We sell drying chambers, flask manifolds and vacuum pumps to research laboratories. We now need the unit that sits between them: a benchtop refrigerated condenser for freeze drying, which freezes out the water vapour.

1. Volume: 200 units a year.
2. Trap 4 litres of ice within 24 hours, in a room at 18 to 25 °C.
3. Unloaded, the trap's wall reaches -50 °C or colder.
4. Our 350 mm accessories stand on top on their own L gaskets. They need a flat round face 370 ±0.5 mm across, with a central opening of 120 to 125 mm.
5. An accessory weighs up to 20 kg with flasks. Pulling flasks off adds 50 N sideways, up to 300 mm above the face.
6. The vacuum vessel bears full vacuum with a margin of 3.
7. The pump hose is rubber, 12.7 mm bore, and is pushed on at the front.
8. Melt water leaves at the front through a hand control needing at most 1 N·m. The same control lets air back in gradually.
9. The trap can be wiped out, and withstands water at 50 °C and 70% ethanol.
10. Size: at most 520 mm wide, 800 mm deep over controls and cord entry, and 370 mm from bench to accessory face.
11. Mass: at most 55 kg, with hand room for two people to lift.
12. The top front edge takes a 100 N push.
13. Trap temperature and vacuum are shown at the front.
14. Supply: 230 V, 50 Hz, BS 1363 plug, at most 600 W, with its own overcurrent protection. Enclosure IP22.
15. The fan and the drain seals can be changed without opening the refrigerant circuit.

We have a general machine shop, fabrication and an assembly floor, and outside suppliers for castings, mouldings, pressings, forgings, extrusions, printed parts, finishing and catalogue components.

**Design reasoning**

**What the cold wall must carry**

Four litres of ice weigh 3.7 kg. Freezing that from vapour in a day takes 3.7 × 2.84 MJ/kg / 86,400 s = 120 W. With the wall at -35 °C under load and the room at 25 °C, leaks add about 15 W down the pot's wall and 20 W through the insulation. The total is about 155 W.

Vacuum sets the other load. On a 350 mm accessory the atmosphere presses with 0.101 × π/4 × 350² = 9.7 kN. That force closes through accessory, flange and pot, so the supports carry only weight and side pulls.

**Where the trap and the machinery go**

| Choice | Alternative | Why it loses |
|---|---|---|
| Trap in front, compressor and condenser behind | Machinery under the trap | Deck 27 + compressor 205 + foam 25 + pot 196 + flange 14 = 467 mm, over the 370 allowed |
| | Compressor beside the trap | Clear of the flange, 370 + 145 = 515 mm leaves 5 mm of the width for walls. Partly under the flange it fits, but it stands where two of the pillars belong |
| Coil outside a smooth pot | Coil inside the pot | The turns get in the way of wiping, and two more tubes must pass through the vacuum wall |
| Screw-down drain valve | Quarter-turn ball valve | It opens too abruptly for gradual venting |
| One compressor | Two-stage cascade | It needs a second compressor and circuit, for temperatures that nobody asked for |

The cabinet is 466 mm wide, and the accessory face is 332 mm above the bench.

**A pot that is cold below and mild at the top**

The pot is 316 stainless, 220 mm inside, 196 mm deep and 1.5 mm thick, and holds 7.1 litres. A flat floor would see 0.75 × 0.101 × 90² / 1.5² = 273 MPa by plate theory, where a margin of 3 on the steel's 205 MPa yield allows 68. The floor is therefore dished to R400, which brings the membrane stress to 0.101 × 400 / (2 × 1.5) = 13 MPa and leads melt water to the central drain.

The flange is a 14 mm ring, 370 mm across with a 122 mm port. At its 11 mm weld groove, allowing double stress for the port, it sees 2 × 1.24 × 0.101 × 175² / 11² = 63 MPa. The groove leaves a 3 mm lip, so the thin pot is welded to a section nearer its own thickness.

The coil is 9.5 mm copper tube in 7.25 turns, 5.6 m with its tails, so it comes from one 6 m length. It starts 62 mm below the flange. That bare wall passes 15 W/mK × 1,044 mm² / 62 mm = 0.25 W/K.

Foam fills the space round pot and coil, 22 mm thick over the coil. Four phenolic pillars carry the flange without chilling the tray.

**Getting air out and water down**

The vacuum pipe leaves high in the pot wall, away from melt water. Inside, a push-on elbow turns down and takes a 125 mm extension tube. For heavy loads this draws air from 20 mm above the floor, so vapour must pass the cold wall first. The pressure gauge's head stands upright on a branch outside the foam, and drains back into the pipe.

At the front, a barb 14 mm across holds the 12.7 mm hose.

The drain valve opens in three turns of 1.5 mm pitch. Less the washer's squeeze, that is 4 mm of lift over an 8 mm seat, so the gap (100 mm²) exceeds the seat's bore (50 mm²). The spindle's tip still covers part of the side outlet, and that sets the flow. When shut, a metal rim lands beside the seat and limits the 3 mm washer's squeeze to 0.5 mm. The bonnet also clamps the valve to the front panel. It unscrews with a deep 19 mm socket through the fascia and brings the seals within reach.

**Refrigeration that shakes at one end**

A 1/3 hp low-temperature hermetic compressor with R452A should remove about 209 W at -35 °C, an estimate to be tested. A thermostatic expansion valve suits a load that falls from full vapour flow to nothing. The compressor moves on rubber mounts while its neighbours are fixed, so the suction and discharge lines run in loops. A 23 bar cut-out guards the high side.

Air enters the left slots, is ducted to the condenser by a foam frame, and leaves at the right and rear.

**A cabinet under a cold, wet flange**

Sponge strips under the cover seal round the flange and along the front, so drips run off the top. Two ribs hold the cover down on them. The mains terminals sit in their own lidded box. Two slanting stays brace the front panel: a 100 N push in the middle of the top edge puts about 175 N in each, and at a corner up to 370 N in one, against 820 N for buckling.

**Materials and processes at 200 a year**

| Pieces | Material | Process and what it asks |
|---|---|---|
| Tray, channels, cover ribs | DC01 steel | Laser cut, bent, powder coated; one 2 mm bend radius throughout |
| Cover, rear panel | DC01 steel, 1.2 mm | Turret punched, because of the many slots; bent, powder coated |
| Front panel, box and lid, fan bracket, stays | DC01 steel | Laser cut, bent, zinc plated |
| Fascia | Cast polyurethane | Two-part mould; 4 mm wall, 1° draft, no undercut front to back |
| Pot | 316 stainless | Spun; 20 mm bottom radius |
| Flange | 316 stainless | Cut from plate, turned all over |
| Vacuum, drain, outlet and gauge pipes | 316 stainless | Draw bent; straights between bends |
| Valve body, spindle, pump connector, gauge port | 316 stainless | Turned; thread reliefs, O-ring lead-in |
| Bonnet; knob | Brass C360; ABS | Turned, then milled |
| Pillars | Phenolic laminate | Sawn rod, tapped |
| Coil and refrigerant lines | Copper | Wound or draw bent; lapped joints 10 mm deep |
| Jacket; air baffle | Foam | Foamed in place; cut from sheet |
| Gauge surround, knob disc; name label | ABS; PET | Laser cut from sheet |
| Seat washer | EPDM | Laser cut from sheet |
| Red cap; hose, sleeve, extension tube | Silicone | Pressed in a mould; cut from tube |

Bought: compressor, condenser, fan, receiver, drier, expansion valve, cut-out, meters, temperature probe, gauge head with its clamp, lit rocker with 8 A breaker, lamp, fuse holder, terminals, elbow, feet, lagging, sponge strip, cord parts and fasteners.

**Building from the vessel outwards**

1. Weld the pot to the flange, slide the coil over it, then weld on the pipes and fittings, which would bar its way, and leak test them.
2. Solder the coil and temperature probe to the pot; braze on the expansion valve and suction line.
3. Foam the jacket; fit pillars and gauge head.
4. Bolt the chamber to the tray, then fit feet, condenser, compressor and receiver.
5. Braze the remaining lines, lag the cold ones and fit the fan.
6. Fit front panel, stays, fascia, valve internals, instruments and rear panel, and wire them.
7. Evacuate, charge and test; fit the seals and the cover.

**Check against the brief**

| Need | Verdict |
|---|---|
| 1. 200 a year | Met: the processes suit this volume |
| 2. 4 litres in 24 h | To be tested: 155 W needed, 209 W expected. The ice will be nearly 40 mm thick even if it spreads over the whole wall, which slows the last litre |
| 3. -50 °C | To be tested; about -55 °C expected |
| 4. Accessory face | Met: 370 mm over its 0.5 mm edge chamfer, opening 122 mm |
| 5. 20 kg and side pull | To be tested for sway; pillar compression is about 0.4 MPa |
| 6. Vacuum, margin 3 | To be tested at the floor's rounded edge, whose bending is not worked out. Elsewhere the margin holds: flange 63 MPa against 205. The ideal dish buckles at 1.21 × 193,000 × (1.5/400)² = 3.3 MPa, and a sixth of that is still 5 bar. The side wall buckles at about 2.6 × 193,000 × (1.5/223)^2.5 / (196/223) = 2.1 MPa |
| 7. Pump hose | Met: 14 mm barb at the front |
| 8. Drain and venting | To be tested; about 0.6 N·m expected to seal |
| 9. Cleaning | Met: a hand reaches the bare stainless pot through the 122 mm opening; the stainless, PP, EPDM, silicone and FKM elsewhere in the wetted path stand water at 50 °C and 70% ethanol |
| 10. Size | Met: 466 wide (limit 520), 685 deep with the drain open (800), 332 high (370) |
| 11. Mass and lifting | Mass met by estimate at 45 kg against 55, to be weighed. Grip to be tested: four handholds at least 90 mm wide, 25 mm above the bench, but at the front a foot stands 26 mm behind the tray's edge in part of each, and must move back if it bars the fingers |
| 12. 100 N push | To be tested; the stays have a margin of over 2 against buckling with the push at a corner |
| 13. Readings | Met: two panel meters |
| 14. Supply | Met on ratings: 400 + 30 + 5 W, about 435 W in all against 600; 8 A breaker for compressor and fan, 1 A fuse for lamp and gauge |
| 14. IP22 | To be tested |
| 15. Service | Met: the fan leaves rearward on its bracket, the valve internals forward |

Weak spots still open:
- One compressor works across a pressure ratio above 15. Its maker has yet to confirm that duty.
- There is no thermostat, so the unit always runs at its limit, and the maker's answer must cover continuous running.
- The suction line's estimated 50 MPa per millimetre of compressor movement is close to soft copper's 65 MPa. Movement at start and stop must be measured; above 1.3 mm the line needs a longer loop.
- The sponge strips may be squeezed anywhere from 19 to 44% as the cover gives. If they leak in the IP22 test, the ribs must be stiffer.
- The jacket's surface runs near the dew point, and needs thicker foam if it drips.
- The drain is level from valve to stub, so a little water stays behind. Giving the outlet pipe a fall would shed most of it.

design.py (build123d, millimetres) builds the pieces and their assembly, and ends with product, the parts list, where each made piece names the folder of its shop programs. Its other words: bodies: what moves as one, the first standing still; joins: how the copies of a body hold; joints: a tree, each at 0 in the pose drawn; holds_by: the pair that keeps a setting, or hand, or load; loose: taken away before the rest moves; stops: copies that meet at the end of a range; followers: pushed along until they touch; springs: their two ends; cables: drawn only; order: each copy with the way it comes from, and how far; show: about six seconds of the product at work; comes_out: pulls right out; beside: lies by the product; carries: the load of its use; yearly: how many are made in a year; spec: the ratings, loads, sizes and flows of such a product; turn: leaves its place by turning; harnesses: wires and cables with their ends, holds and runs, cut to length; fills: oil, gas, sand, potting or vacuum in a vessel, not drawn. Part 1 of 3:

FILE: design.py
"""Benchtop freeze dryer: a refrigerated ice trap under a flat accessory flange."""
import math

from build123d import *


# Cabinet; y = 0 is the front edge of the cover
WIDTH, DEPTH, TOP = 466, 580, 322
THIN, THICK, BEND_R = 1.2, 2, 2  # the cabinet's sheets, and the inside radius of every bend
FOOT_H = 25
DECK = FOOT_H + THICK
TRAY_W, TRAY_D, SKIRT = 445, 577, 13
HANDHOLD = (110, 200)  # from the middle, on both sides of front and back
SEAL_T, SEAL_PRESS, SEAL_W = 5, 2.1, (10, 15)  # sponge strips under the cover, round the flange and along the front
PANEL_W, PANEL_TOP, PANEL_LIP = 462, TOP - THIN + SEAL_PRESS - SEAL_T, 22
SEAL_Z = PANEL_TOP - SEAL_PRESS / 2  # the strips are drawn unsqueezed, into both faces that press them
LIP_END = 48  # of the front panel's sides
PANEL_FRONT = -3
PANEL_BACK = PANEL_FRONT + THICK
REAR = DEPTH - THIN
STEP_Y, REAR_LIP = (24, 552), 22  # the cover steps in to the tray's skirts, and turns down at the back
OPENING_D = 374
RIB_Y, RIB_L, RIB_W, RIB_H = (22, 450), 454, 18, 22  # angles under the cover's top hold it down on the strips
RIB_END = (52, 8)  # length and height of their ends, which pass over the suction line's lagging
SLOT, SLOT_PITCH = (20, 3), (23.7, 5.85)
SIDE_SLOTS, SIDE_SLOTS_AT = (10, 44), (440, 176)  # on both sides
REAR_SLOTS, REAR_SLOTS_AT = (17, 35), (0, 193)
CHANNEL_X, CHANNEL_W, CHANNEL_H, CHANNEL_BRIM, CHANNEL_L = 93, 30, 16, 14, 540
M4_CLEAR, M6_CLEAR, CLINCH_M4, CLINCH_M6 = 4.5, 6.6, 5.4, 8.7
TOOTHED_T, SPRING_M6 = 0.5, (11.8, 6.1, 1.6)  # lock washers
FEET = [(x, y) for x in (-195, 195) for y in (45, 515)]
SIDES, COVER_SCREW_Y, COVER_SCREW_Z = (-1, 1), (50, 517), 19.5
FRONT_SCREWS = [(x, 11) for x in (-208, 0, 208)]
REAR_SCREWS = [(x, 566) for x in (-208, 0, 208)]
LIP_SCREWS = [(x, 308) for x in (-180, 0, 180)]
STAY_X, STAY_W, STAY_T, STAY_TOP, STAY_FOOT, STAY_TAB = 211, 14, 3, 306, 94, (9, 7)  # its screws, and their tabs toward bend and end
GLAND_AT = (190, 66)

# Fascia
FACE, CREASE, CHIN, SLOPE, WALL, EDGE_R, DRAFT = -27, 86, DECK, 20, 4, 3, 1
PLINTH_H, PLINTH_IN = 7, 4
DASH_X, RECESS_W, RECESS_TOP, RECESS_SPLAY, RECESS_R = 83.5, 241, 293, 7, 2.5
SWITCH_FACE, LEDGE = -23, 232
SWITCH_Z, SWITCH_SPAN, SWITCH_RIM, SWITCH_CUT, ROCK = 269.5, 165, (27, 32), (22.2, 30.2), 16
SWITCH_DEEP, LAMP_DEEP = 50, 17  # the switch holds the breaker
SWITCH_X, LAMP_X = DASH_X - SWITCH_SPAN / 2, DASH_X + SWITCH_SPAN / 2
SURROUND, SURROUND_T, SURROUND_UP = (220, 96), 1.5, 83  # its middle lies so far up the slope
TEMP, TEMP_AT, TEMP_DEEP = (82, 44), (-62, 15), 45  # bezel, and place on the surround
PIRANI, PIRANI_AT, PIRANI_DEEP = (88, 72), (59, 1), 70
TEMP_TABS, PIRANI_INLET, PIRANI_SOCKET = [(-6, 0), (6, 0)], (25, 10), (-25, 10)
TEMP_PIVOT, PIRANI_PIVOT, BEZEL, WINDOW_Z = -17, -8, 1.2, (-1, 0.5)
LABEL, LABEL_AT, LABEL_T = (118, 17), (-167, 298), 0.5
PORT_Z, VALVE_X, PORT_PITCH, PORT_HOLE, BOSS_D, BOSS_FACE = 51, -130, 75, 36, 41, -50
BOSS_BORE = 31  # the drain valve's bonnet and spindle come out through it
DRAIN_X, PUMP_X, STUB_END = VALVE_X - PORT_PITCH, VALVE_X + PORT_PITCH, -57
FASCIA_SCREWS = [(-92, 76), (190, 76), (-190, 306), (190, 306)]

# The rocker's click: at each pole a sprung plunger rides over the ridge of a contact blade; depths from the pivot
ROCKER_PIVOT, SWITCH_POLES = 0.6, (-5.5, 5.5)
STEM_W, STEM_L, STEM_BORE, WELL_W, WELL_DEEP = 6, 13.5, 3.1, 6.6, 18
PLUNGER_D, PLUNGER_L = 3, 7.5
TOGGLE_WIRE, TOGGLE_D, TOGGLE_COILS, TOGGLE_FREE, TOGGLE_FITTED, TOGGLE_RATE = 0.4, 2.9, 11, 10.5, 8, 1.5  # the plunger's spring
CONTACT_W, CONTACT_L, CONTACT_T, RIDGE_ANGLE = 4, 12, 0.6, 20
WELL_L = STEM_W * math.cos(math.radians(ROCK / 2)) + 2 * STEM_L * math.sin(math.radians(ROCK / 2))  # its ends stop the stem
NOSE_REACH = TOGGLE_FITTED + PLUNGER_L - PLUNGER_D / 2
RIDGE_DEEP = (NOSE_REACH * math.cos(math.radians(RIDGE_ANGLE + ROCK / 2)) + PLUNGER_D / 2) / math.cos(math.radians(RIDGE_ANGLE))
PLUNGER_LIFT = TOGGLE_FITTED + PLUNGER_L - RIDGE_DEEP

# Chamber
POT_Y, FLANGE_TOP = 252, 332
FLANGE_D, FLANGE_T, PORT_D, STEP_D, STEP_H = 370, 14, 122, 367, 5
SEAT_DEEP, WELD_LIP, WELD_GROOVE = 1.5, 3, (7, 3)
FLANGE_UNDER = FLANGE_TOP - FLANGE_T
POT_D, POT_H, POT_T, POT_R = 220, 196, 1.5, 20  # inside: 7.1 litres
CROWN_R = 400  # the floor is dished, to bear the vacuum and to drain
POT_FLOOR = FLANGE_UNDER + SEAT_DEEP - POT_H
PILLAR_D, PILLAR_H = 25, FLANGE_UNDER - DECK
PILLARS = [(x, POT_Y + y) for x in (-150, 150) for y in (-70, 70)]
PILLAR_TAP, FLANGE_TAP = (16, 20), (7.5, 10.5)  # depth of thread and of drill
JACKET_D, JACKET_LOW, BRIM_D, BRIM_T = 286, 97, STEP_D + 2 * SEAL_W[0], 10
LAGGING_T, SLEEVING_T = 13, 9  # foam on the refrigerant lines, and on the pot's steel pipes
VACUUM_X, VACUUM_Z, ELBOW_X, ELBOW_LEG = 185, 288, 32, 38
SLEEVE, SLEEVE_X = (17, 12, 42), ELBOW_X + 13  # outside, bore and length
EXTENSION, EXTENSION_AT = (*SLEEVE[:2], 125), (-160, 620)  # on the turned-down elbow it ends 20 above the floor
PROBE_D, PROBE_L = 3, 40
GAUGE_ANGLE, TEE_Z, TEE_IN = -80, 130, 3.5  # the gauge's pipe tees into the vacuum pipe, clear of ice and defrost water, and starts so far from its axis
GAUGE_REACH, GAUGE_Z = 50, 190  # its flange, on which the head stands upright and drains

# Tubes: diameter, wall, bend radius; a socket is PLAY wider
HALF_INCH, OUTLET, LIQUID, SUCTION = (12.7, 1.2, 26), (9.5, 1.2, 20), (6.35, 0.8, 15), (12, 1.2, 24)
PLAY, SOCKET = 0.1, 10
COIL_D, COIL_WALL, COIL_PITCH, COIL_TURNS = 9.5, 0.8, 13, 7.25  # from one 6 m length of tube
COIL_TOP = FLANGE_UNDER - 67  # the thin wall above the coil keeps the flange's heat from it
COIL_R = POT_D / 2 + POT_T + PLAY + COIL_D / 2
COIL_LOW = COIL_TOP - COIL_PITCH * COIL_TURNS
COIL_IN, COIL_OUT = 118, 150  # straight tails

# Drain valve and pump connector; z runs out from the back of the front panel
BODY_D, BODY_L, BORE_D, SEAT_Z, SEAT_D, SIDE_Z = 30, 57, 16, -42, 8, -36.5
BONNET_M, BONNET_L, BONNET_AF, BONNET_HEAD, COLLAR_D, COLLAR_T = 20, 12, 19, 8, 29, 2
KEY_H, VALVE_KEY, PUMP_KEY = 1.8, (25, 11.5), (20, 8.5)  # spigots in the panel's D holes: diameter, and flat from the axis
SPINDLE_M, PITCH, TURNS, SHANK_D, SPINDLE_END, FLAT, FLAT_W = 10, 1.5, 3, 8, 68, 1, 6
BONNET_CORE, BONNET_TAP, BONNET_END = BONNET_M - PITCH, BONNET_L + 1, THICK + COLLAR_T + BONNET_HEAD
RELIEF_W, RELIEF_UNDER, THREAD_END = 3, 2.2, BONNET_END + 2  # thread reliefs
SCREW_TAP = (7, 9)  # M3: depth of thread and of drill
PISTON_Z, PISTON_L, ORING_Z, ORING, ORING_W = -BONNET_L - TURNS * PITCH, 11.5, -23.5, (12, 2.5), 3.3
WASHER_D, WASHER_T, SQUEEZE = 12, 3, 0.5
NOSE_Z = SEAT_Z + WASHER_T - SQUEEZE
CUP_D, CUP_BORE, SEAT_EDGE = 15, 13, 0.4  # the rim of the washer's cup lands beside the seat, and limits the squeeze
SPIGOT_D, TIP_Z = 5, SEAT_Z  # the seat washer's screw tightens on this spigot
KNOB_D, KNOB_TIP, KNOB_L, KNOB_Z, KNOB_SCREW, FLUTES, FLUTE_D, FLUTE_DEEP = 38, 35, 26, 50, 9, 8, 20, 1
FLUTE_AT, KNOB_BORE = (KNOB_D + FLUTE_D) / 2 - FLUTE_DEEP, (SHANK_D + 0.1, SPINDLE_END - KNOB_Z + 1)
DISC_D, DISC_T, DISC_SEAT = 28, 1, 28.3
NUT_M, NUT_L, STUB_BORE, STUB_Z, GAUGE_BORE = 16, 14, 10, PANEL_BACK - STUB_END, 7
BARB_D, BARB_TIP, BARB_L, BARB_LAND = 14, 12, 7, 2  # for 1/2 inch hose
KF_D, KF_RIM, KF_RECESS, KF_TUBE, KF_BACK, KF_GAP, KF_L, KF_SOCKET = 30, 3, (17.2, 2.5), 20, 15, 3.9, 24, 8  # KF 16
HEAD_W, HEAD_L = 33, 79
CAP_D, CAP_TIP, CAP_L, CAP_END, CAP_HOLE = 18.5, 15, 24, 1.5, 10
HOSE, GRIP = (13, 9, 22), 0.8  # outside, bore and length; the cap is GRIP smaller than the barb
SIDE_Y = PANEL_BACK - SIDE_Z

# Refrigeration
COMP_AT, COMP, COMP_FEET, MOUNT_H = (62, 488), (190, 145, 185), (165, 102), 18
COMP_BOLTS = [(COMP_AT[0] + i * COMP_FEET[0] / 2, COMP_AT[1] + j * COMP_FEET[1] / 2) for i in (-1, 1) for j in (-1, 1)]
SLEEVE_TOP = DECK + MOUNT_H + 9
DISCHARGE, CHARGING, SUCTION_AT, TERMINAL_BOX = (16, 465, 252), (85, 505, 222), (162, 520, 175), (174, 497, 120)
COND_X, COND_Y, COND, FAN_Z, FAN_D, SHROUD = -208, 447.5, (50, 215, 224), 150, 200, 25
COND_SCREWS = [(x, COND_Y + y) for x in (-190, -165) for y in (-97, 97)]
LINE_X, COND_IN, COND_OUT = -190, 274, (305, 88)
BAFFLE_T, BAFFLE_Y, BAFFLE_TOP, BAFFLE_LAP = 25, (318, 556), 308, 7  # foam frame from the cover's slots to the condenser's face
MOTOR_X, MOTOR_L, MOTOR_PCD, BLADE_AT = -57, 56, 50, 77
BRACKET_W, BRACKET_FOOT, BRACKET_T, BRACKET_EARS = 80, 55, 3, 100  # the ears' screws lie clear of the motor
BRACKET_SCREWS = [(-CHANNEL_X, COND_Y + s * BRACKET_EARS / 2) for s in (-1, 1)]
RECEIVER_AT, RECEIVER, RECEIVER_PORTS = (-172, 108), (70, 170), 18
RECEIVER_TOP = DECK + RECEIVER[1] + 14
CUTOUT_AT, CUTOUT_H = (RECEIVER_AT[0], RECEIVER_AT[1] - 20, RECEIVER_TOP), 60  # the high-pressure switch
DRIER_AT, DRIER = (-COIL_R, 62, 145), (40, 105)
TXV_AT, TXV_DROP = (-COIL_R, POT_Y - COIL_IN - 12, COIL_TOP), 36
BULB_X, BULB_L = 114, 32

# Pipe runs, corner to corner
PIPE_END = PANEL_BACK + BODY_L - SOCKET
VACUUM_RUN = [(ELBOW_X + ELBOW_LEG + 2, POT_Y, VACUUM_Z), (VACUUM_X, POT_Y, VACUUM_Z), (VACUUM_X, POT_Y, PORT_Z), (PUMP_X, 110, PORT_Z), (PUMP_X, PIPE_END, PORT_Z)]
DRAIN_RUN = [(0, POT_Y, POT_FLOOR), (0, POT_Y, PORT_Z + 14), (VALVE_X, 84, PORT_Z), (VALVE_X, PIPE_END, PORT_Z)]
OUTLET_RUN = [(VALVE_X - BORE_D / 2 - 1, SIDE_Y, PORT_Z), (DRAIN_X, SIDE_Y, PORT_Z), (DRAIN_X, STUB_END, PORT_Z)]
TEE, GAUGE_WAY = Vector(VACUUM_X, POT_Y, TEE_Z), Rot(0, 0, GAUGE_ANGLE).x_axis.direction
GAUGE_AT = TEE + GAUGE_WAY * GAUGE_REACH + (0, 0, GAUGE_Z - TEE_Z)
GAUGE_RUN = [TEE + GAUGE_WAY * TEE_IN, TEE + GAUGE_WAY * GAUGE_REACH, GAUGE_AT - (0, 0, KF_L - KF_SOCKET)]
POT_PIPES = [(VACUUM_RUN[:3], HALF_INCH), ([(0, POT_Y, POT_FLOOR + POT_T), *DRAIN_RUN[1:3]], HALF_INCH)]
TAIL_Y = POT_Y + COIL_R
# the two loops let the compressor move on its mounts
SUCTION_X, SUCTION_TOP, DISCHARGE_Y, DISCHARGE_TOP = 200, 292, 548, 304
SUCTION_RUN = [(COIL_OUT - SOCKET, TAIL_Y, COIL_LOW), (SUCTION_X, TAIL_Y, COIL_LOW), (SUCTION_X, TAIL_Y, SUCTION_TOP),
               (SUCTION_X, SUCTION_AT[1], SUCTION_TOP), (SUCTION_X, *SUCTION_AT[1:]), (SUCTION_AT[0] - SOCKET, *SUCTION_AT[1:])]
DISCHARGE_RUN = [(*DISCHARGE[:2], DISCHARGE[2] - SOCKET), (*DISCHARGE[:2], DISCHARGE_TOP), (DISCHARGE[0], DISCHARGE_Y, DISCHARGE_TOP),
                 (LINE_X, DISCHARGE_Y, DISCHARGE_TOP), (LINE_X, DISCHARGE[1], DISCHARGE_TOP), (LINE_X, DISCHARGE[1], COND_IN - SOCKET)]


def hoop(a, b, z):
    """A run from socket a to socket b by way of height z."""
    return [a, (*a[:2], z), (*b[:2], z), b]


LIQUID_RUN = hoop((LINE_X, COND_OUT[0], COND_OUT[1] - SOCKET), (LINE_X, RECEIVER_AT[1], RECEIVER_TOP - SOCKET), 242)
DRIER_RUN = hoop((RECEIVER_AT[0] + RECEIVER_PORTS, RECEIVER_AT[1], RECEIVER_TOP - SOCKET), (*DRIER_AT[:2], DRIER_AT[2] + DRIER[1] - SOCKET), 280)
VALVE_RUN = hoop((*DRIER_AT[:2], DRIER_AT[2] + SOCKET), (*TXV_AT[:2], COIL_TOP - TXV_DROP + SOCKET), 115)

# Electrical box behind the switches
BOX_X, BOX_Z, BOX_D, BOX_H, BOX_TAB = (-32, 194), 240, 70, 54, 18
LID_LIP, LID_DRIP, LID_DAM = 18, 8, 7  # the screwed lip, the other two that turn down, and the one that turns up against the panel
BOX_BACK, BOX_FLOOR = PANEL_BACK + BOX_D, BOX_Z + THIN
BOX_SCREWS = [(x, z) for x in (BOX_X[0] - 11, BOX_X[1] + 11) for z in (254, 276)]
LID_SCREWS = [(y, BOX_Z + BOX_H - 10) for y in (28, 54)]
STRIP_AT, POLE, STRIP_W, STRIP_WIRE, STRIP_EARS = (95, 32), 8, 16, 9, 62
STRIP_SCREWS = [(STRIP_AT[0] + x * STRIP_EARS / 2, STRIP_AT[1]) for x in (-1, 1)]
EARTH_AT, GAUGE_GROMMET, SIDE_GROMMET, GROMMET_HOLE = (36, 36), (174, 50), (52, 268), 14
FUSE_AT, FUSE_M, FUSE_L = (147, 254), 12, 28
TAG_T, TAG_BARREL, TAG_L, LOCK_T = 1, 5.6, 14, 0.9  # the earth wires' ring terminal and its lock washer
BACK_GROMMETS = [(STRIP_AT[0] + x * 1.5 * POLE, BOX_Z + 15) for x in (-1, 1)]
CORD_D, LEAD_D, CLIP_REACH, CLIP_T = 8, 6, 12, 1.2
CLIPS, FAN_CLIP = [(x, y) for x in (172, 198) for y in (215, 380)], (30, 408)
CLIP_SCREWS = [(x - CLIP_REACH, y) for x, y in CLIPS] + [(FAN_CLIP[0], FAN_CLIP[1] - CLIP_REACH)]
PLUG_AT, HANK_AT = (215, 685, 25), (7 * SLOT_PITCH[0], REAR + CORD_D / 2, REAR_SLOTS_AT[1] + 15.5 * SLOT_PITCH[1])

TAN = math.tan(math.radians(SLOPE))
FRONT, BACK, DOWN, RIGHT = Rot(90, 0, 0), Rot(-90, 0, 0), Rot(180, 0, 0), Rot(0, 90, 0)  # where a piece's z points
DASH = Pos(DASH_X, FACE, CREASE) * Rot(90 - SLOPE, 0, 0) * Pos(0, SURROUND_UP, 0)
VALVE = Pos(VALVE_X, PANEL_BACK, PORT_Z) * FRONT
ROCKER = Pos(SWITCH_X, SWITCH_FACE - ROCKER_PIVOT, SWITCH_Z) * FRONT * Rot(-ROCK / 2, 0, 0)
PLUNGERS = [ROCKER * Pos(x, 0, -TOGGLE_FITTED) for x in SWITCH_POLES]
RIDGES = [Pos(x, 0, ROCKER_PIVOT - RIDGE_DEEP) for x in SWITCH_POLES]
PROBE = Pos(0, POT_Y - POT_D / 2 - POT_T, COIL_LOW + 4 * COIL_PITCH) * FRONT  # on the wall, between two turns in the middle of the coil
BULB = Pos(BULB_X, TAIL_Y, COIL_LOW + COIL_D) * RIGHT
LOW = (Align.CENTER, Align.CENTER, Align.MIN)
CUT = Mode.SUBTRACT


def rod(d, z0, z1, mode=Mode.ADD):
    with Locations((0, 0, min(z0, z1))):
        Cylinder(d / 2, abs(z1 - z0), align=LOW, mode=mode)


def block(w, h, z0, z1, mode=Mode.ADD):
    with Locations((0, 0, min(z0, z1))):
        Box(w, h, abs(z1 - z0), align=LOW, mode=mode)


def revolved(*profile):
    """A solid of revolution from (diameter, z) points."""
    with BuildPart() as solid:
        with BuildSketch(Plane.XZ):
            Polygon(*[(d / 2, z) for d, z in profile], align=None)
        revolve(axis=Axis.Z)
    return solid.part


def prism(plane, outline, start, end):
    with BuildPart() as solid:
        with BuildSketch(plane.offset(start)):
            Polygon(*outline, align=None)
        extrude(amount=end - start, dir=plane.z_dir)
    return solid.part


def hexagon(af, z0, z1):
    with BuildPart() as solid:
        with BuildSketch(Plane.XY.offset(z0)):
            RegularPolygon(af / 2, 6, major_radius=False)
        extrude(amount=z1 - z0)
    return solid.part


def drilled(d, depth):
    """A hole down from z = 0, with the drill's point."""
    return revolved((0, 0), (d, 0), (d, -depth), (0, -depth - 0.3 * d))


def folded(plane, line, t, start, end):
    """Sheet bent along its middle line, from start to end across the plane."""
    with BuildPart() as sheet:
        with BuildSketch(plane.offset(start)):
            with BuildLine():
                FilletPolyline(*line, radius=BEND_R + t / 2)
            trace(line_width=t)
        extrude(amount=end - start, dir=plane.z_dir)
    return sheet.part


def pan(width, y0, y1, lip, t, ends=None):
    """A sheet with its face on z = 0 and four lips turned down; those at y0 and y1 may stop at `ends` from the middle."""
    x, m, r = (width - t) / 2, t / 2, BEND_R + t
    ends = ends or width / 2 - r
    with BuildPart() as sheet:
        add(folded(Plane.XZ, [(-x, -lip), (-x, -m), (x, -m), (x, -lip)], t, r - y1, -y0 - r))
        add(folded(Plane.YZ, [(y0 + m, -lip), (y0 + m, -m), (y1 - m, -m), (y1 - m, -lip)], t, -ends, ends))
    return sheet.part


def pierce(places, d, turn=Rot(), reach=4):
    with Locations(*[Pos(*p) * turn for p in places]):
        Cylinder(d / 2, 2 * reach, mode=CUT)


def slots(plane, at, count, reach):
    with Locations(plane.location * Pos(*at)), GridLocations(*SLOT_PITCH, *count):
        Box(*SLOT, 2 * reach, mode=CUT)


def tube(run, d, wall, radius):
    """A bent tube, solid if it has no wall, with its origin at the first point of its run."""
    with BuildPart() as pipe:
        with BuildLine() as path:
            FilletPolyline(*[Vector(p) - Vector(run[0]) for p in run], radius=radius)
        with BuildSketch(Plane((0, 0, 0), z_dir=Vector(run[1]) - Vector(run[0]))):
            Circle(d / 2)
            if wall:
                Circle(d / 2 - wall, mode=CUT)
        sweep(path=path.wire())
    return pipe.part


def along(run, d, radius):
    """A bent rod, in its place in the cabinet."""
    return Pos(run[0]) * tube(run, d, 0, radius)


def ring(outer, inner, length):
    with BuildPart() as piece:
        rod(outer, 0, length)
        rod(inner, 0, length, CUT)
    return piece.part


def socket(d, length):
    """A brazing stub for tube d; its mouth is on z = 0 and looks up."""
    with BuildPart() as stub:
        rod(d + 2.5, -length, 0)
        rod(d + PLAY, -SOCKET, 0, CUT)
        rod(d - 1.5, 1 - length, 0, CUT)
    return stub.part


# ---- Cabinet
def make_tray():
    with BuildPart() as tray:
        add(pan(TRAY_W, 0, TRAY_D, SKIRT, THICK, HANDHOLD[0]))
        pierce([(s * TRAY_W / 2, y, COVER_SCREW_Z - DECK) for s in SIDES for y in COVER_SCREW_Y], 4, RIGHT)  # M4
        pierce(FEET + COMP_BOLTS, CLINCH_M6)
        pierce(PILLARS, M6_CLEAR)
        pierce([RECEIVER_AT], 9)
        pierce(FRONT_SCREWS + REAR_SCREWS + COND_SCREWS + [(s * STAY_X, STAY_FOOT) for s in SIDES], M4_CLEAR)
        pierce(BRACKET_SCREWS + CLIP_SCREWS, CLINCH_M4)
    return tray.part


def make_channel():
    x, brim, m = (CHANNEL_W - THIN) / 2, CHANNEL_W / 2 + CHANNEL_BRIM, THIN / 2
    half = [(brim, -m), (x, -m), (x, m - CHANNEL_H)]
    return folded(Plane.XZ, half + [(-x, z) for x, z in half[::-1]], THIN, -CHANNEL_L / 2, CHANNEL_L / 2)


def make_cover():
    m, r = THIN / 2, BEND_R + THIN
    x, step, top = WIDTH / 2 - m, TRAY_W / 2 + m, TOP - DECK - m
    with BuildPart() as cover:
        add(folded(Plane.XZ, [(-x, r), (-x, top), (x, top), (x, r)], THIN, r - DEPTH, 0))
        for s in SIDES:
            add(folded(Plane.XZ, [(s * x, 2 * r), (s * x, m), (s * step, m), (s * step, -SKIRT)], THIN, -STEP_Y[1], -STEP_Y[0]))
        add(folded(Plane.YZ, [(DEPTH - 2 * r, top), (DEPTH - m, top), (DEPTH - m, top + m - REAR_LIP)], THIN, r - WIDTH / 2, WIDTH / 2 - r))
        pierce([(0, POT_Y, top)], OPENING_D)
        pierce([(s * step, y, COVER_SCREW_Z - DECK) for s in SIDES for y in COVER_SCREW_Y], M4_CLEAR, RIGHT)
        pierce([(x, DEPTH, z - DECK) for x, z in LIP_SCREWS], M4_CLEAR + 1, FRONT)  # wide, as several bends lie between
        slots(Plane.YZ, (SIDE_SLOTS_AT[0], SIDE_SLOTS_AT[1] - DECK), SIDE_SLOTS, WIDTH)
    return cover.part


def make_cover_rib():  # origin: on the cover's underside
    m, (long, high) = THIN / 2, RIB_END
    with BuildPart() as rib:
        add(folded(Plane.YZ, [(m, -RIB_H), (m, -m), (RIB_W, -m)], THIN, -RIB_L / 2, RIB_L / 2))
        with GridLocations(RIB_L, 1, 2, 1):
            block(2 * long, RIB_W, -RIB_H, -high, CUT)
    return rib.part


def make_rear_panel():  # seen from behind, so its x is the cabinet's -x
    with BuildPart() as panel:
        add(pan(PANEL_W, DECK, PANEL_TOP, PANEL_LIP, THIN))
        pierce(LIP_SCREWS, CLINCH_M4)
        pierce([(-GLAND_AT[0], GLAND_AT[1])], 16.2)
        pierce([(-x, DECK, y - REAR) for x, y in REAR_SCREWS], CLINCH_M4, FRONT)
        slots(Plane.XY, REAR_SLOTS_AT, REAR_SLOTS, 2)
    return panel.part


def make_front_panel():
    with BuildPart() as panel:
        add(pan(PANEL_W, DECK, PANEL_TOP, PANEL_LIP, THICK))
        with BuildSketch():
            with Locations((DASH_X, LEDGE + WALL + 2)):
                RectangleRounded(RECESS_W + 2 * WALL, 122, 2, align=(Align.CENTER, Align.MAX))  # for the gauge recess
            with Locations((SWITCH_X, SWITCH_Z), (LAMP_X, SWITCH_Z)):
                RectangleRounded(32, 40, 3)
            for x, (d, flat) in ((VALVE_X, VALVE_KEY), (PUMP_X, PUMP_KEY)):  # D holes
                with Locations((x, PORT_Z)):
                    Circle(d / 2 + 0.3)
                with Locations((x, PORT_Z + flat + 0.2)):
                    Rectangle(d, d, align=(Align.CENTER, Align.MIN), mode=CUT)
        extrude(amount=-THICK, mode=CUT)
        with Locations(*[(s * PANEL_W / 2, 0) for s in SIDES]):
            block(2 * (BEND_R + THICK), 2 * LIP_END, -PANEL_LIP, 0, CUT)
        pierce([(DRAIN_X, PORT_Z)], OUTLET[0] + 1)  # steadies the outlet pipe
        pierce(FASCIA_SCREWS + [(s * STAY_X, STAY_TOP) for s in SIDES], M4_CLEAR)
        pierce(BOX_SCREWS, CLINCH_M4)
        pierce([(x, DECK, PANEL_FRONT - y) for x, y in FRONT_SCREWS], CLINCH_M4, FRONT)
    return panel.part


def make_stay():  # from the top of the front panel to the deck
    y, z, (bend, tip) = PANEL_BACK + STAY_T / 2, DECK + STAY_T / 2, STAY_TAB
    with BuildPart() as stay:
        add(folded(Plane.YZ, [(y, STAY_TOP + tip), (y, STAY_TOP - bend), (STAY_FOOT - bend, z), (STAY_FOOT + tip, z)], STAY_T, -STAY_W / 2, STAY_W / 2))
        pierce([(0, y, STAY_TOP)], 4, FRONT)  # M4
        pierce([(0, STAY_FOOT, z)], 4)
    return stay.part


def make_baffle():  # x runs along the cabinet and y up
    with BuildPart() as baffle:
        with BuildSketch():
            with Locations((BAFFLE_Y[0], DECK + THIN)):
                Rectangle(BAFFLE_Y[1] - BAFFLE_Y[0], BAFFLE_TOP - DECK - THIN, align=Align.MIN)
            with Locations((COND_Y, FAN_Z)):
                RectangleRounded(COND[1] - 2 * BAFFLE_LAP, COND[2] - 2 * BAFFLE_LAP, 3, mode=CUT)
        extrude(amount=BAFFLE_T)
    return baffle.part


def make_front_seal():
    with BuildPart() as seal:
        block(PANEL_W - 2 * (BEND_R + THICK), SEAL_W[1], 0, SEAL_T)
    return seal.part


def slope_y(z, inset=0):
    return FACE + (z - CREASE) * TAN + inset * math.hypot(1, TAN)


def fascia_body(inset):
    """The fascia without its recess, inset all round."""
    crease = CREASE - inset * math.tan(math.radians(SLOPE / 2))
    with BuildPart() as body:
        with BuildSketch(Plane.XZ.offset(-PANEL_FRONT)):
            with Locations((0, (TOP + CHIN) / 2)):
                Rectangle(WIDTH - 2 * inset, TOP - CHIN - 2 * inset)
        extrude(amount=60, taper=DRAFT)
        add(prism(Plane.YZ, [(0, 0), (slope_y(0, inset), 0), (FACE + inset, crease), (FACE + inset, TOP + 1), (0, TOP + 1)], -WIDTH, WIDTH), mode=Mode.INTERSECT)
        if not inset:
            fillet(body.edges() - body.faces().sort_by(Axis.Y)[-1].edges(), EDGE_R)
        with BuildSketch(Plane.XZ.offset(-PANEL_FRONT)):  # the plinth, open at the handholds
            for a, b in ((PLINTH_IN - WIDTH / 2, -HANDHOLD[1]), (-HANDHOLD[0], HANDHOLD[0]), (HANDHOLD[1], WIDTH / 2 - PLINTH_IN)):
                with Locations(((a + b) / 2, CHIN + inset)):
                    Rectangle(b - a - 2 * inset, 2 * PLINTH_H)
        extrude(amount=PANEL_FRONT - FACE - inset, taper=DRAFT)
    return body.part


def fascia_recess(grow):
    """The shallow switch recess and the sloping gauge recess under it."""
    top, ledge, half, floor = RECESS_TOP + grow, LEDGE + grow, RECESS_W / 2 + grow, SWITCH_FACE + grow
    rise, splay = math.tan(math.radians(DRAFT)), math.tan(math.radians(RECESS_SPLAY))
    with BuildPart() as recess:
        add(prism(Plane.YZ, [(FACE - 20, top + 24 * rise), (floor, top), (floor, ledge), (FACE + 65, ledge - 1), (FACE + 65, 0), (FACE - 20, 0)], -WIDTH, WIDTH))
        if not grow:
            fillet(recess.edges().sort_by_distance((0, floor, ledge))[0], RECESS_R)
        add(prism(Plane.XY, [(DASH_X + s * (half - d * splay), FACE + d) for s, d in ((1, -30), (1, 70), (-1, 70), (-1, -30))], 0, TOP), mode=Mode.INTERSECT)
        if not grow:  # the rounded mouth
            add(prism(Plane.YZ, [(FACE, 0), (FACE, top + 10), (FACE - 20, top + 10), (FACE - 20, 0)], DASH_X - half - 10, DASH_X + half + 10))
            fillet([recess.edges().sort_by_distance((DASH_X + x, FACE, z))[0] for x, z in ((-half, CREASE), (0, top), (half, CREASE))], RECESS_R)
        split(bisect_by=Plane(DASH).offset(-grow))
    return recess.part


def make_fascia():
    ports = [(x, PORT_Z) for x in (DRAIN_X, PUMP_X)]
    back, cos = Plane.XZ.offset(-PANEL_FRONT), math.cos(math.radians(SLOPE))
    with BuildPart() as room:
        add(fascia_body(WALL))
        add(fascia_recess(WALL), mode=CUT)
        for places, d, reach in ((ports, PORT_HOLE + 2 * WALL, 50), (FASCIA_SCREWS, 12, 32)):  # sleeves and screw bosses
            with BuildSketch(back), Locations(*places):
                Circle(d / 2)
            extrude(amount=reach, taper=-DRAFT, mode=CUT)
    with BuildPart() as fascia:
        with BuildSketch(back.offset(-40)):  # the recess reaches back through the front panel
            with Locations((DASH_X, (CREASE + LEDGE) / 2 + WALL)):
                Rectangle(RECESS_W + 20, LEDGE - CREASE + 10)
        extrude(amount=40)
        add(fascia_recess(WALL), mode=Mode.INTERSECT)
        add(fascia_body(0))
        with BuildSketch(Plane.XZ.offset(-BOSS_FACE)), Locations((VALVE_X, PORT_Z)):  # the knob's boss
            Circle(BOSS_D / 2 - 0.6)
        extrude(amount=BOSS_FACE - FACE, taper=-DRAFT)
        fillet(fascia.faces().sort_by(Axis.Y)[0].edges(), 2)
        add(fascia_recess(0), mode=CUT)
        add(room.part, mode=CUT)
        with BuildSketch(Plane.XZ.offset(-BOSS_FACE)), Locations((VALVE_X, PORT_Z)):
            Circle(BOSS_BORE / 2)
        extrude(amount=-29, taper=-DRAFT, mode=CUT)
        with BuildSketch(back), Locations(*ports):
            Circle(PORT_HOLE / 2 - 0.6)
        extrude(amount=50, taper=-DRAFT, mode=CUT)
        pierce([(x, PANEL_FRONT, z) for x, z in FASCIA_SCREWS], 3.4, FRONT, 15)
        with BuildSketch(Plane.XZ.offset(-SWITCH_FACE)), Locations((SWITCH_X, SWITCH_Z), (LAMP_X, SWITCH_Z)):
            Rectangle(*SWITCH_CUT)
        extrude(amount=-WALL, mode=CUT)
        with BuildSketch(Plane(DASH).offset(-SURROUND_T)):  # pocket for the surround
            with Locations((0, -0.3)):
                RectangleRounded(SURROUND[0] + 1, SURROUND[1] + 1.6, 5.5)
        extrude(amount=3, dir=(0, -1, 0), mode=CUT)
        with BuildSketch(Plane(DASH).offset(-WALL - 1)):  # windows for the meters
            for (w, h), (x, y) in ((TEMP, TEMP_AT), (PIRANI, PIRANI_AT)):
                with Locations((x, y + 0.8)):
                    RectangleRounded(w + 2, h + 3, 1)
        extrude(amount=WALL / cos + 1, dir=(0, -1, 0), mode=CUT)
    return fascia.part


def make_surround():
    with BuildPart() as plate:
        with BuildSketch():
            RectangleRounded(*SURROUND, 5)
            for (w, h), at in ((TEMP, TEMP_AT), (PIRANI, PIRANI_AT)):
                with Locations(at):
                    Rectangle(w - 2 * BEZEL, h - 2 * BEZEL, mode=CUT)
        extrude(amount=-SURROUND_T)
    return plate.part


def make_label():
    with BuildPart() as label:
        with BuildSketch():
            RectangleRounded(*LABEL, 4)
        extrude(amount=LABEL_T)
    return label.part


def make_box():  # origin: on the front panel, level with the underside
    m, r, high = THIN / 2, BEND_R + THIN, BOX_H - BEND_R
    with BuildPart() as box:
        add(folded(Plane.XZ, [(BOX_X[0] + m, high), (BOX_X[0] + m, m), (BOX_X[1] - m, m), (BOX_X[1] - m, high)], THIN, r - BOX_D, -r))
        add(folded(Plane.YZ, [(r, m), (BOX_D - m, m), (BOX_D - m, high)], THIN, BOX_X[0] + r, BOX_X[1] - r))
        for x, s in ((BOX_X[0] + m, -1), (BOX_X[1] - m, 1)):
            add(folded(Plane.XY, [(x, 2 * r), (x, m), (x + s * (BOX_TAB + m), m)], THIN, 2 * r, high))
        pierce([(x, 0, z - BOX_Z) for x, z in BOX_SCREWS], M4_CLEAR, FRONT)
        for x, places, d in ((BOX_X[0], [SIDE_GROMMET], GROMMET_HOLE), (BOX_X[1], LID_SCREWS, CLINCH_M4)):
            pierce([(x, y - PANEL_BACK, z - BOX_Z) for y, z in places], d, RIGHT)
        for places, d in ((BACK_GROMMETS, GROMMET_HOLE), ([FUSE_AT], FUSE_M + 0.5)):
            pierce([(x, BOX_D, z - BOX_Z) for x, z in places], d, FRONT)
        for places, d in ((STRIP_SCREWS, CLINCH_M4), ([EARTH_AT], 4), ([GAUGE_GROMMET], GROMMET_HOLE)):
            pierce([(x, y - PANEL_BACK) for x, y in places], d)
    return box.part


def make_box_lid():  # it sheds water outside the box's walls
    m, r = THIN / 2, BEND_R + THIN
    left, right, back, top = BOX_X[0] - THIN, BOX_X[1] + m, BOX_D + THIN, BOX_H + m
    with BuildPart() as lid:
        add(folded(Plane.YZ, [(m, BOX_H + LID_DAM), (m, top), (back, top), (back, BOX_H - LID_DRIP)], THIN, left - m + r, right + m - r))
        add(folded(Plane.XZ, [(left, BOX_H - LID_DRIP), (left, top), (right, top), (right, BOX_H - LID_LIP)], THIN, r - back - m, -r))
        pierce([(right, y - PANEL_BACK, z - BOX_Z) for y, z in LID_SCREWS], M4_CLEAR, RIGHT)
    return lid.part


def make_fan_bracket():
    m, high, ears = BRACKET_T / 2, FAN_Z - DECK, -CHANNEL_X - MOTOR_X
    with BuildPart() as bracket:
        add(folded(Plane.XZ, [(-BRACKET_FOOT, m), (m, m), (m, high + 32)], BRACKET_T, -BRACKET_W / 2, BRACKET_W / 2))
        with Locations((ears, 0)):
            block(2 * (BRACKET_FOOT + ears), BRACKET_EARS + 16, 0, BRACKET_T)
        pierce([(x - MOTOR_X, y - COND_Y) for x, y in BRACKET_SCREWS], M4_CLEAR)
        pierce([(0, s * MOTOR_PCD / 2, high) for s in (-1, 1)], M4_CLEAR, RIGHT)
    return bracket.part


# ---- Chamber
def flange_underside():
    """The seat for the pot's rim, and the groove that leaves a thin lip to weld to: (diameter, z)."""
    seat = POT_D + 2 * POT_T + 0.4
    lip, (wide, deep) = seat + 2 * WELD_LIP, WELD_GROOVE
    return [(PORT_D + 1, SEAT_DEEP), (seat, SEAT_DEEP), (seat, 0), (lip, 0), (lip, deep), (lip + 2 * wide, deep), (lip + 2 * wide, 0)]


def flange_rim():
    step = FLANGE_T - STEP_H
    return [(STEP_D, 0), (STEP_D, step), (FLANGE_D - 1, step), (FLANGE_D, step + 0.5), (FLANGE_D, FLANGE_T - 0.5), (FLANGE_D - 1, FLANGE_T)]


def flange_port():
    return [(PORT_D + 1, FLANGE_T), (PORT_D, FLANGE_T - 0.5), (PORT_D, SEAT_DEEP + 0.5)]


def make_flange():
    with BuildPart() as flange:
        add(revolved(*flange_underside(), *flange_rim(), *flange_port()))
        with Locations(*[Pos(x, y - POT_Y) * DOWN for x, y in PILLARS]):  # M6
            add(drilled(5, FLANGE_TAP[1]), mode=CUT)
            rod(6, -FLANGE_TAP[0], 0, CUT)
    return flange.part


def pot_form(grow):
    with BuildPart() as form:
        with BuildSketch(Plane.XZ) as section:
            with Locations((0, POT_H)):
                Rectangle(POT_D / 2 + grow, 2 * POT_H, align=(Align.MIN, Align.MAX))
            with Locations((0, CROWN_R)):
                Circle(CROWN_R + grow, mode=Mode.INTERSECT)
            fillet(section.vertices().sort_by_distance((POT_D / 2, 0, 0))[0], POT_R + grow)
        revolve(axis=Axis.Z)
    return form.part


def make_pot():
    with BuildPart() as pot:
        add(pot_form(POT_T))
        add(pot_form(0), mode=CUT)
        pierce([(0, 0)], HALF_INCH[0] + PLAY)
        pierce([(POT_D / 2, 0, VACUUM_Z - POT_FLOOR)], HALF_INCH[0] + PLAY, RIGHT)
    return pot.part


def make_coil():  # origin: on the pot's axis, level with the top turn
    with BuildPart() as coil:
        with BuildLine() as path:
            Line((COIL_OUT, COIL_R, COIL_LOW - COIL_TOP), (0, COIL_R, COIL_LOW - COIL_TOP))
            add(Pos(0, 0, COIL_LOW - COIL_TOP) * Rot(0, 0, 90) * Edge.make_helix(COIL_PITCH, COIL_TOP - COIL_LOW, COIL_R))
            Line((-COIL_R, 0, 0), (-COIL_R, -COIL_IN, 0))
        with BuildSketch(Plane((COIL_OUT, COIL_R, COIL_LOW - COIL_TOP), z_dir=(-1, 0, 0))):
            Circle(COIL_D / 2)
            Circle(COIL_D / 2 - COIL_WALL, mode=CUT)
        sweep(path=path.wire(), is_frenet=True)
    return coil.part


def jacket_form():
    """The jacket's outside, in its place; the brim covers the flange's underside and carries the seal."""
    brim = FLANGE_UNDER - BRIM_T
    return Pos(0, POT_Y) * revolved((0, JACKET_LOW), (JACKET_D, JACKET_LOW), (JACKET_D, brim), (BRIM_D, brim), (BRIM_D, FLANGE_UNDER), (0, FLANGE_UNDER))


def coil_bed():
    """The room that the coil and its solder fillets take on the pot's wall."""
    start, end = Plane((0, TAIL_Y, COIL_LOW), (0, -1, 0), (1, 0, 0)), Plane((-COIL_R, POT_Y, COIL_TOP), (1, 0, 0), (0, -1, 0))
    with BuildSketch() as section:
        with Locations((COIL_D / 2, 0)):
            SlotCenterToCenter(COIL_D, COIL_D + PLAY)
    helix = Pos(0, POT_Y, COIL_LOW) * Rot(0, 0, 90) * Edge.make_helix(COIL_PITCH, COIL_TOP - COIL_LOW, COIL_R)
    tails = [plane * extrude(section.face(), 3 * COIL_D) + plane * make_stud(COIL_D, 0, COIL_IN) for plane in (start, end)]
    return [sweep(start * section.face(), helix, is_frenet=True), *tails]


def potted():
    """Pot, coil, pipes and probe, as they stand in the foam."""
    pipes = [along(run, d, radius) for run, (d, wall, radius) in POT_PIPES]
    return [Pos(0, POT_Y, POT_FLOOR) * pot_form(POT_T), *coil_bed(), *pipes, PROBE * make_stud(PROBE_D, -POT_T, PROBE_L)]


def make_jacket():  # closed-cell, foamed in place
    inside = potted()
    with BuildPart() as jacket:
        add(jacket_form())
        for solid in inside:
            add(solid, mode=CUT)
        pierce([(*p, FLANGE_UNDER) for p in PILLARS], PILLAR_D + 0.5, reach=BRIM_T)
    return jacket.part


def make_pillar():
    with BuildPart() as pillar:
        rod(PILLAR_D, 0, PILLAR_H)
        with Locations(DOWN, Pos(0, 0, PILLAR_H)):  # M6
            add(drilled(5, PILLAR_TAP[1]), mode=CUT)
            rod(6, -PILLAR_TAP[0], 0, CUT)
    return pillar.part


def make_vacuum_pipe():
    bent = tube(VACUUM_RUN, *HALF_INCH)
    with BuildPart() as pipe:
        add(bent)
        with Locations(Plane(TEE - VACUUM_RUN[0], z_dir=GAUGE_WAY)):  # for the gauge's pipe
            rod(OUTLET[0] + PLAY, 0, HALF_INCH[0], CUT)
    return pipe.part


def make_drain_pipe():
    return tube(DRAIN_RUN, *HALF_INCH)


def make_gauge_pipe():
    return tube(GAUGE_RUN, *OUTLET)


def make_outlet_pipe():
    return tube(OUTLET_RUN, *OUTLET)


def make_suction_line():
    return tube(SUCTION_RUN, *SUCTION)


def make_discharge_line():
    return tube(DISCHARGE_RUN, *LIQUID)


def make_liquid_line():
    return tube(LIQUID_RUN, *LIQUID)


def make_drier_line():
    return tube(DRIER_RUN, *LIQUID)


def make_valve_line():
    return tube(VALVE_RUN, *LIQUID)


def make_sleeve():
    return ring(*SLEEVE)


def make_extension_tube():
    return ring(*EXTENSION)


def make_drain_hose():
    return ring(*HOSE)


def cap_outside():
    return [(CAP_D, 0), (CAP_D - 0.5, CAP_L - 7), (CAP_TIP, CAP_L)]


def cap_inside():
    floor = CAP_L - CAP_END
    return [(CAP_HOLE, CAP_L), (CAP_HOLE, floor), (BARB_TIP, floor), (BARB_D - GRIP, floor - BARB_L), (BARB_D - GRIP, 1), (BARB_D, 0)]


def make_red_cap():
    return revolved(*cap_outside(), *cap_inside())


def body_outline(key):
    """The spigot and back half of the valve body and of the pump connector."""
    return [(key[0], KEY_H), (key[0], 0), (BODY_D - 1, 0), (BODY_D, -0.5), (BODY_D, 0.5 - BODY_L), (BODY_D - 1, -BODY_L)]


def key_flat(key):
    with Locations((0, key[1] + BODY_D / 2)):
        block(BODY_D, BODY_D, 0, KEY_H, CUT)


def pipe_socket(bore):
    return [(HALF_INCH[0] + PLAY, -BODY_L), (HALF_INCH[0] + PLAY, SOCKET - BODY_L), (bore, SOCKET - BODY_L)]


def valve_bore():
    """From the seat to the core of the bonnet's thread, with a lead-in for the O-ring."""
    return [(SEAT_D, SEAT_Z - SEAT_EDGE), (SEAT_D + 2 * SEAT_EDGE, SEAT_Z), (BORE_D, SEAT_Z), (BORE_D, -17.5), (BORE_D + 1.2, -16), (BONNET_CORE, -16)]


def make_valve_body():
    with BuildPart() as body:
        add(revolved(*body_outline(VALVE_KEY), *pipe_socket(SEAT_D), *valve_bore(), (BONNET_CORE, -BONNET_TAP), (BONNET_M, -BONNET_TAP), (BONNET_M, KEY_H)))
        key_flat(VALVE_KEY)
        with Locations(Pos(-BODY_D / 2, 0, SIDE_Z) * RIGHT):
            rod(OUTLET[0] + PLAY, 0, BODY_D / 2, CUT)
    return body.part


def bonnet_outline():
    """From the inner end to the hexagon."""
    return [(BONNET_M - 2, -BONNET_L), (BONNET_M, 1 - BONNET_L), (BONNET_M, THICK), (COLLAR_D, THICK), (COLLAR_D, THICK + COLLAR_T)]


def groove(root, z, wide):
    return Pos(0, 0, z) * ring(BODY_D, root, wide)

def make_bonnet():
    with BuildPart() as bonnet:
        add(revolved((0, -BONNET_L), *bonnet_outline(), (0, THICK + COLLAR_T)))
        add(groove(BONNET_M - RELIEF_UNDER, THICK - RELIEF_W, RELIEF_W), mode=CUT)
        add(hexagon(BONNET_AF, THICK + COLLAR_T, BONNET_END))
        rod(SPINDLE_M, -BONNET_L, BONNET_END, CUT)
    return bonnet.part


def spindle_nose():
    piston, front = BORE_D - 0.2, PISTON_Z - PISTON_L
    return [(CUP_D, TIP_Z), (CUP_D, front), (piston, front + 0.5), (piston, PISTON_Z)]


def spindle_shank():
    return [(SHANK_D - 1, SPINDLE_END), (SHANK_D, SPINDLE_END - 0.5), (SHANK_D, THREAD_END), (SPINDLE_M, THREAD_END - 1), (SPINDLE_M, PISTON_Z)]


def make_spindle():
    with BuildPart() as spindle:
        add(revolved((0, TIP_Z), *spindle_nose(), *spindle_shank()[::-1], (0, SPINDLE_END)))
        add(Pos(0, 0, TIP_Z) * ring(CUP_BORE, SPIGOT_D, NOSE_Z - TIP_Z), mode=CUT)
        add(groove(ORING[0], ORING_Z - ORING_W / 2, ORING_W), mode=CUT)
        add(groove(SPINDLE_M - RELIEF_UNDER, PISTON_Z, RELIEF_W), mode=CUT)
        with Locations(Pos(0, 0, TIP_Z) * DOWN):
            add(drilled(2.5, SCREW_TAP[1]), mode=CUT)
            rod(3, -SCREW_TAP[0], 0, CUT)
        with Locations((0, -SHANK_D / 2, KNOB_Z + KNOB_SCREW)):  # flat for the knob's screw
            Box(SHANK_D, 2 * FLAT, FLAT_W, mode=CUT)
    return spindle.part


def make_seat_washer():
    return ring(WASHER_D, SPIGOT_D, WASHER_T)


def knob_outline():
    return [(KNOB_D, 0), (KNOB_TIP, KNOB_L - 1.5), (KNOB_TIP - 3, KNOB_L)]


def make_knob():
    with BuildPart() as knob:
        add(revolved((0, 0), *knob_outline(), (0, KNOB_L)))
        rod(DISC_SEAT, KNOB_L - DISC_T, KNOB_L, CUT)
        with Locations(DOWN):
            add(drilled(*KNOB_BORE), mode=CUT)
        with PolarLocations(FLUTE_AT, FLUTES, 180 / FLUTES):
            rod(FLUTE_D, 0, KNOB_L, CUT)
        with Locations(Pos(0, 0, KNOB_SCREW) * FRONT):  # M4
            rod(4, 0, KNOB_D, CUT)
    return knob.part


def make_knob_disc():
    with BuildPart() as disc:
        rod(DISC_D, 0, DISC_T)
        with Locations((DISC_D / 2 - 1, 0)):  # the index notch
            rod(10, 0, DISC_T, CUT)
    return disc.part


def barb_outline():
    return [(BARB_TIP, STUB_Z), (BARB_D, STUB_Z - BARB_L), (BARB_D, STUB_Z - BARB_L - BARB_LAND)]


def connector_thread():
    return [(BARB_D, NUT_L), (NUT_M, NUT_L - 1), (NUT_M, KEY_H)]


def make_pump_connector():
    with BuildPart() as connector:
        add(revolved((STUB_BORE, STUB_Z), *barb_outline(), *connector_thread(), *body_outline(PUMP_KEY), *pipe_socket(STUB_BORE)))
        add(groove(HALF_INCH[0], NUT_L, barb_outline()[-1][1] - NUT_L), mode=CUT)
        add(groove(NUT_M - RELIEF_UNDER, KEY_H, RELIEF_W), mode=CUT)
        key_flat(PUMP_KEY)
    return connector.part


def kf_back(d):
    return KF_RIM + (KF_D - d) / 2 * math.tan(math.radians(KF_BACK))


def kf_flange(bore):
    return [(bore, KF_RECESS[1]), KF_RECESS, (KF_RECESS[0], 0), (KF_D, 0), (KF_D, KF_RIM), (KF_TUBE, kf_back(KF_TUBE))]


def gauge_port_outline():
    return [(KF_TUBE, 14), (14, 17), (14, KF_L)]


def make_gauge_port():  # KF 16
    return revolved(*kf_flange(GAUGE_BORE), *gauge_port_outline(), (OUTLET[0] + PLAY, KF_L), (OUTLET[0] + PLAY, KF_L - KF_SOCKET), (GAUGE_BORE, KF_L - KF_SOCKET))


# ---- Bought: refrigeration units
def make_compressor():  # origin: on the deck
    long, wide, high = COMP
    local = lambda x, y, z: Pos(x - COMP_AT[0], y - COMP_AT[1], z - DECK)
    with BuildPart() as compressor:
        with BuildSketch(Plane.XY.offset(MOUNT_H + 2)):
            Ellipse(long / 2, wide / 2)
        extrude(amount=high)
        fillet(compressor.edges().filter_by(GeomType.ELLIPSE), 30)
        with BuildSketch(Plane.XY.offset(MOUNT_H + 0.4 * high)):  # the seam between the shells
            Ellipse(long / 2 + 2, wide / 2 + 2)
        extrude(amount=5)
        with BuildSketch(Plane.XY.offset(MOUNT_H)):
            RectangleRounded(COMP_FEET[0] + 24, COMP_FEET[1] + 24, 12)
            with GridLocations(*COMP_FEET, 2, 2):
                Circle(8, mode=CUT)
        extrude(amount=3)
        with Locations(local(*TERMINAL_BOX)):  # relay, capacitor and overload
            Box(56, 64, 56)
        with Locations(local(*CHARGING)):  # the tube for evacuating and charging, pinched and brazed shut afterwards
            rod(LIQUID[0], 0, 60)
        with Locations(local(*DISCHARGE)):
            add(socket(LIQUID[0], 30))
        with Locations(local(*SUCTION_AT) * RIGHT):
            add(socket(SUCTION[0], 30))
    return compressor.part


def make_mount():
    return revolved((9, 0), (26, 0), (24, MOUNT_H), (16, MOUNT_H), (16, MOUNT_H + 3), (20, MOUNT_H + 3), (20, MOUNT_H + 7), (9, MOUNT_H + 7))


def make_mount_sleeve():
    return revolved((6.4, 0), (9, 0), (9, MOUNT_H + 7), (18, MOUNT_H + 7), (18, MOUNT_H + 9), (6.4, MOUNT_H + 9))


def return_bend():
    with BuildPart() as bend:
        with BuildSketch(Plane.YZ), Locations((0, 12.5)):
            Circle(4)
        revolve(axis=Axis.Y, revolution_arc=180)
    return bend.part


def make_condenser():  # origin: the middle of its air inlet face
    thick, wide, high = COND
    deck = DECK - FAN_Z
    with BuildPart() as condenser:
        with Locations((thick / 2, 0)):
            with GridLocations(1, 7, 1, int(wide / 7)):  # fins, drawn coarse
                Box(thick, 0.6, high)
            with GridLocations(1, wide - 2, 1, 2):  # end plates
                block(thick, 2, deck, high / 2)
            with GridLocations(1, wide - 20, 1, 2):  # feet
                block(thick, 20, deck, deck + 4)
            block(thick, wide, high / 2 - 1, high / 2)
        pierce([(x - COND_X, y - COND_Y, deck) for x, y in COND_SCREWS], 4)
        with Locations(*[Pos(x, s * wide / 2, z) * Rot(0, 0, 90 * s) for x in (LINE_X - COND_X, 37) for z in (-40, 20, 80) for s in (-1, 1)]):
            add(return_bend())
        with Locations(Pos(thick, 0) * RIGHT):  # fan shroud
            block(high, wide, 0, SHROUD)
            block(high - 3, wide - 3, 0, SHROUD - 1.5, CUT)
            rod(FAN_D + 6, 0, SHROUD, CUT)
        with Locations((LINE_X - COND_X, DISCHARGE[1] - COND_Y, COND_IN - FAN_Z)):
            add(socket(LIQUID[0], COND_IN - FAN_Z - high / 2 + 1))
        y, z = COND_OUT[0] - COND_Y, COND_OUT[1] - FAN_Z
        with Locations((LINE_X - COND_X, y, z)):
            add(socket(LIQUID[0], 14))
        with Locations((LINE_X - COND_X, y, z - 13)):
            add(tube([(0, y, 0), (0, y, -20), (0, 1 - wide / 2, -20)], 8, 1.5, 14))
    return condenser.part


def make_fan_motor():  # origin: its back; the shaft points to +z
    with BuildPart() as motor:
        rod(72, 0, MOTOR_L)
        with BuildSketch(Plane.XY.offset(16)):
            RectangleRounded(83, 83, 14)
        extrude(amount=22)
        rod(8, MOTOR_L, 90)
        with GridLocations(1, MOTOR_PCD, 1, 2):
            rod(4, 0, 10, CUT)
    return motor.part


def make_fan_blade():
    with BuildPart() as fan:
        with PolarLocations(0, 5), Locations(Pos(FAN_D / 4 + 6, 0) * Rot(25, 0, 0)):
            Box(FAN_D / 2 - 12, 52, 1.2)
        rod(FAN_D, -20, 20, Mode.INTERSECT)
        rod(44, -11, 11)
        rod(8.1, -11, 11, CUT)
    return fan.part
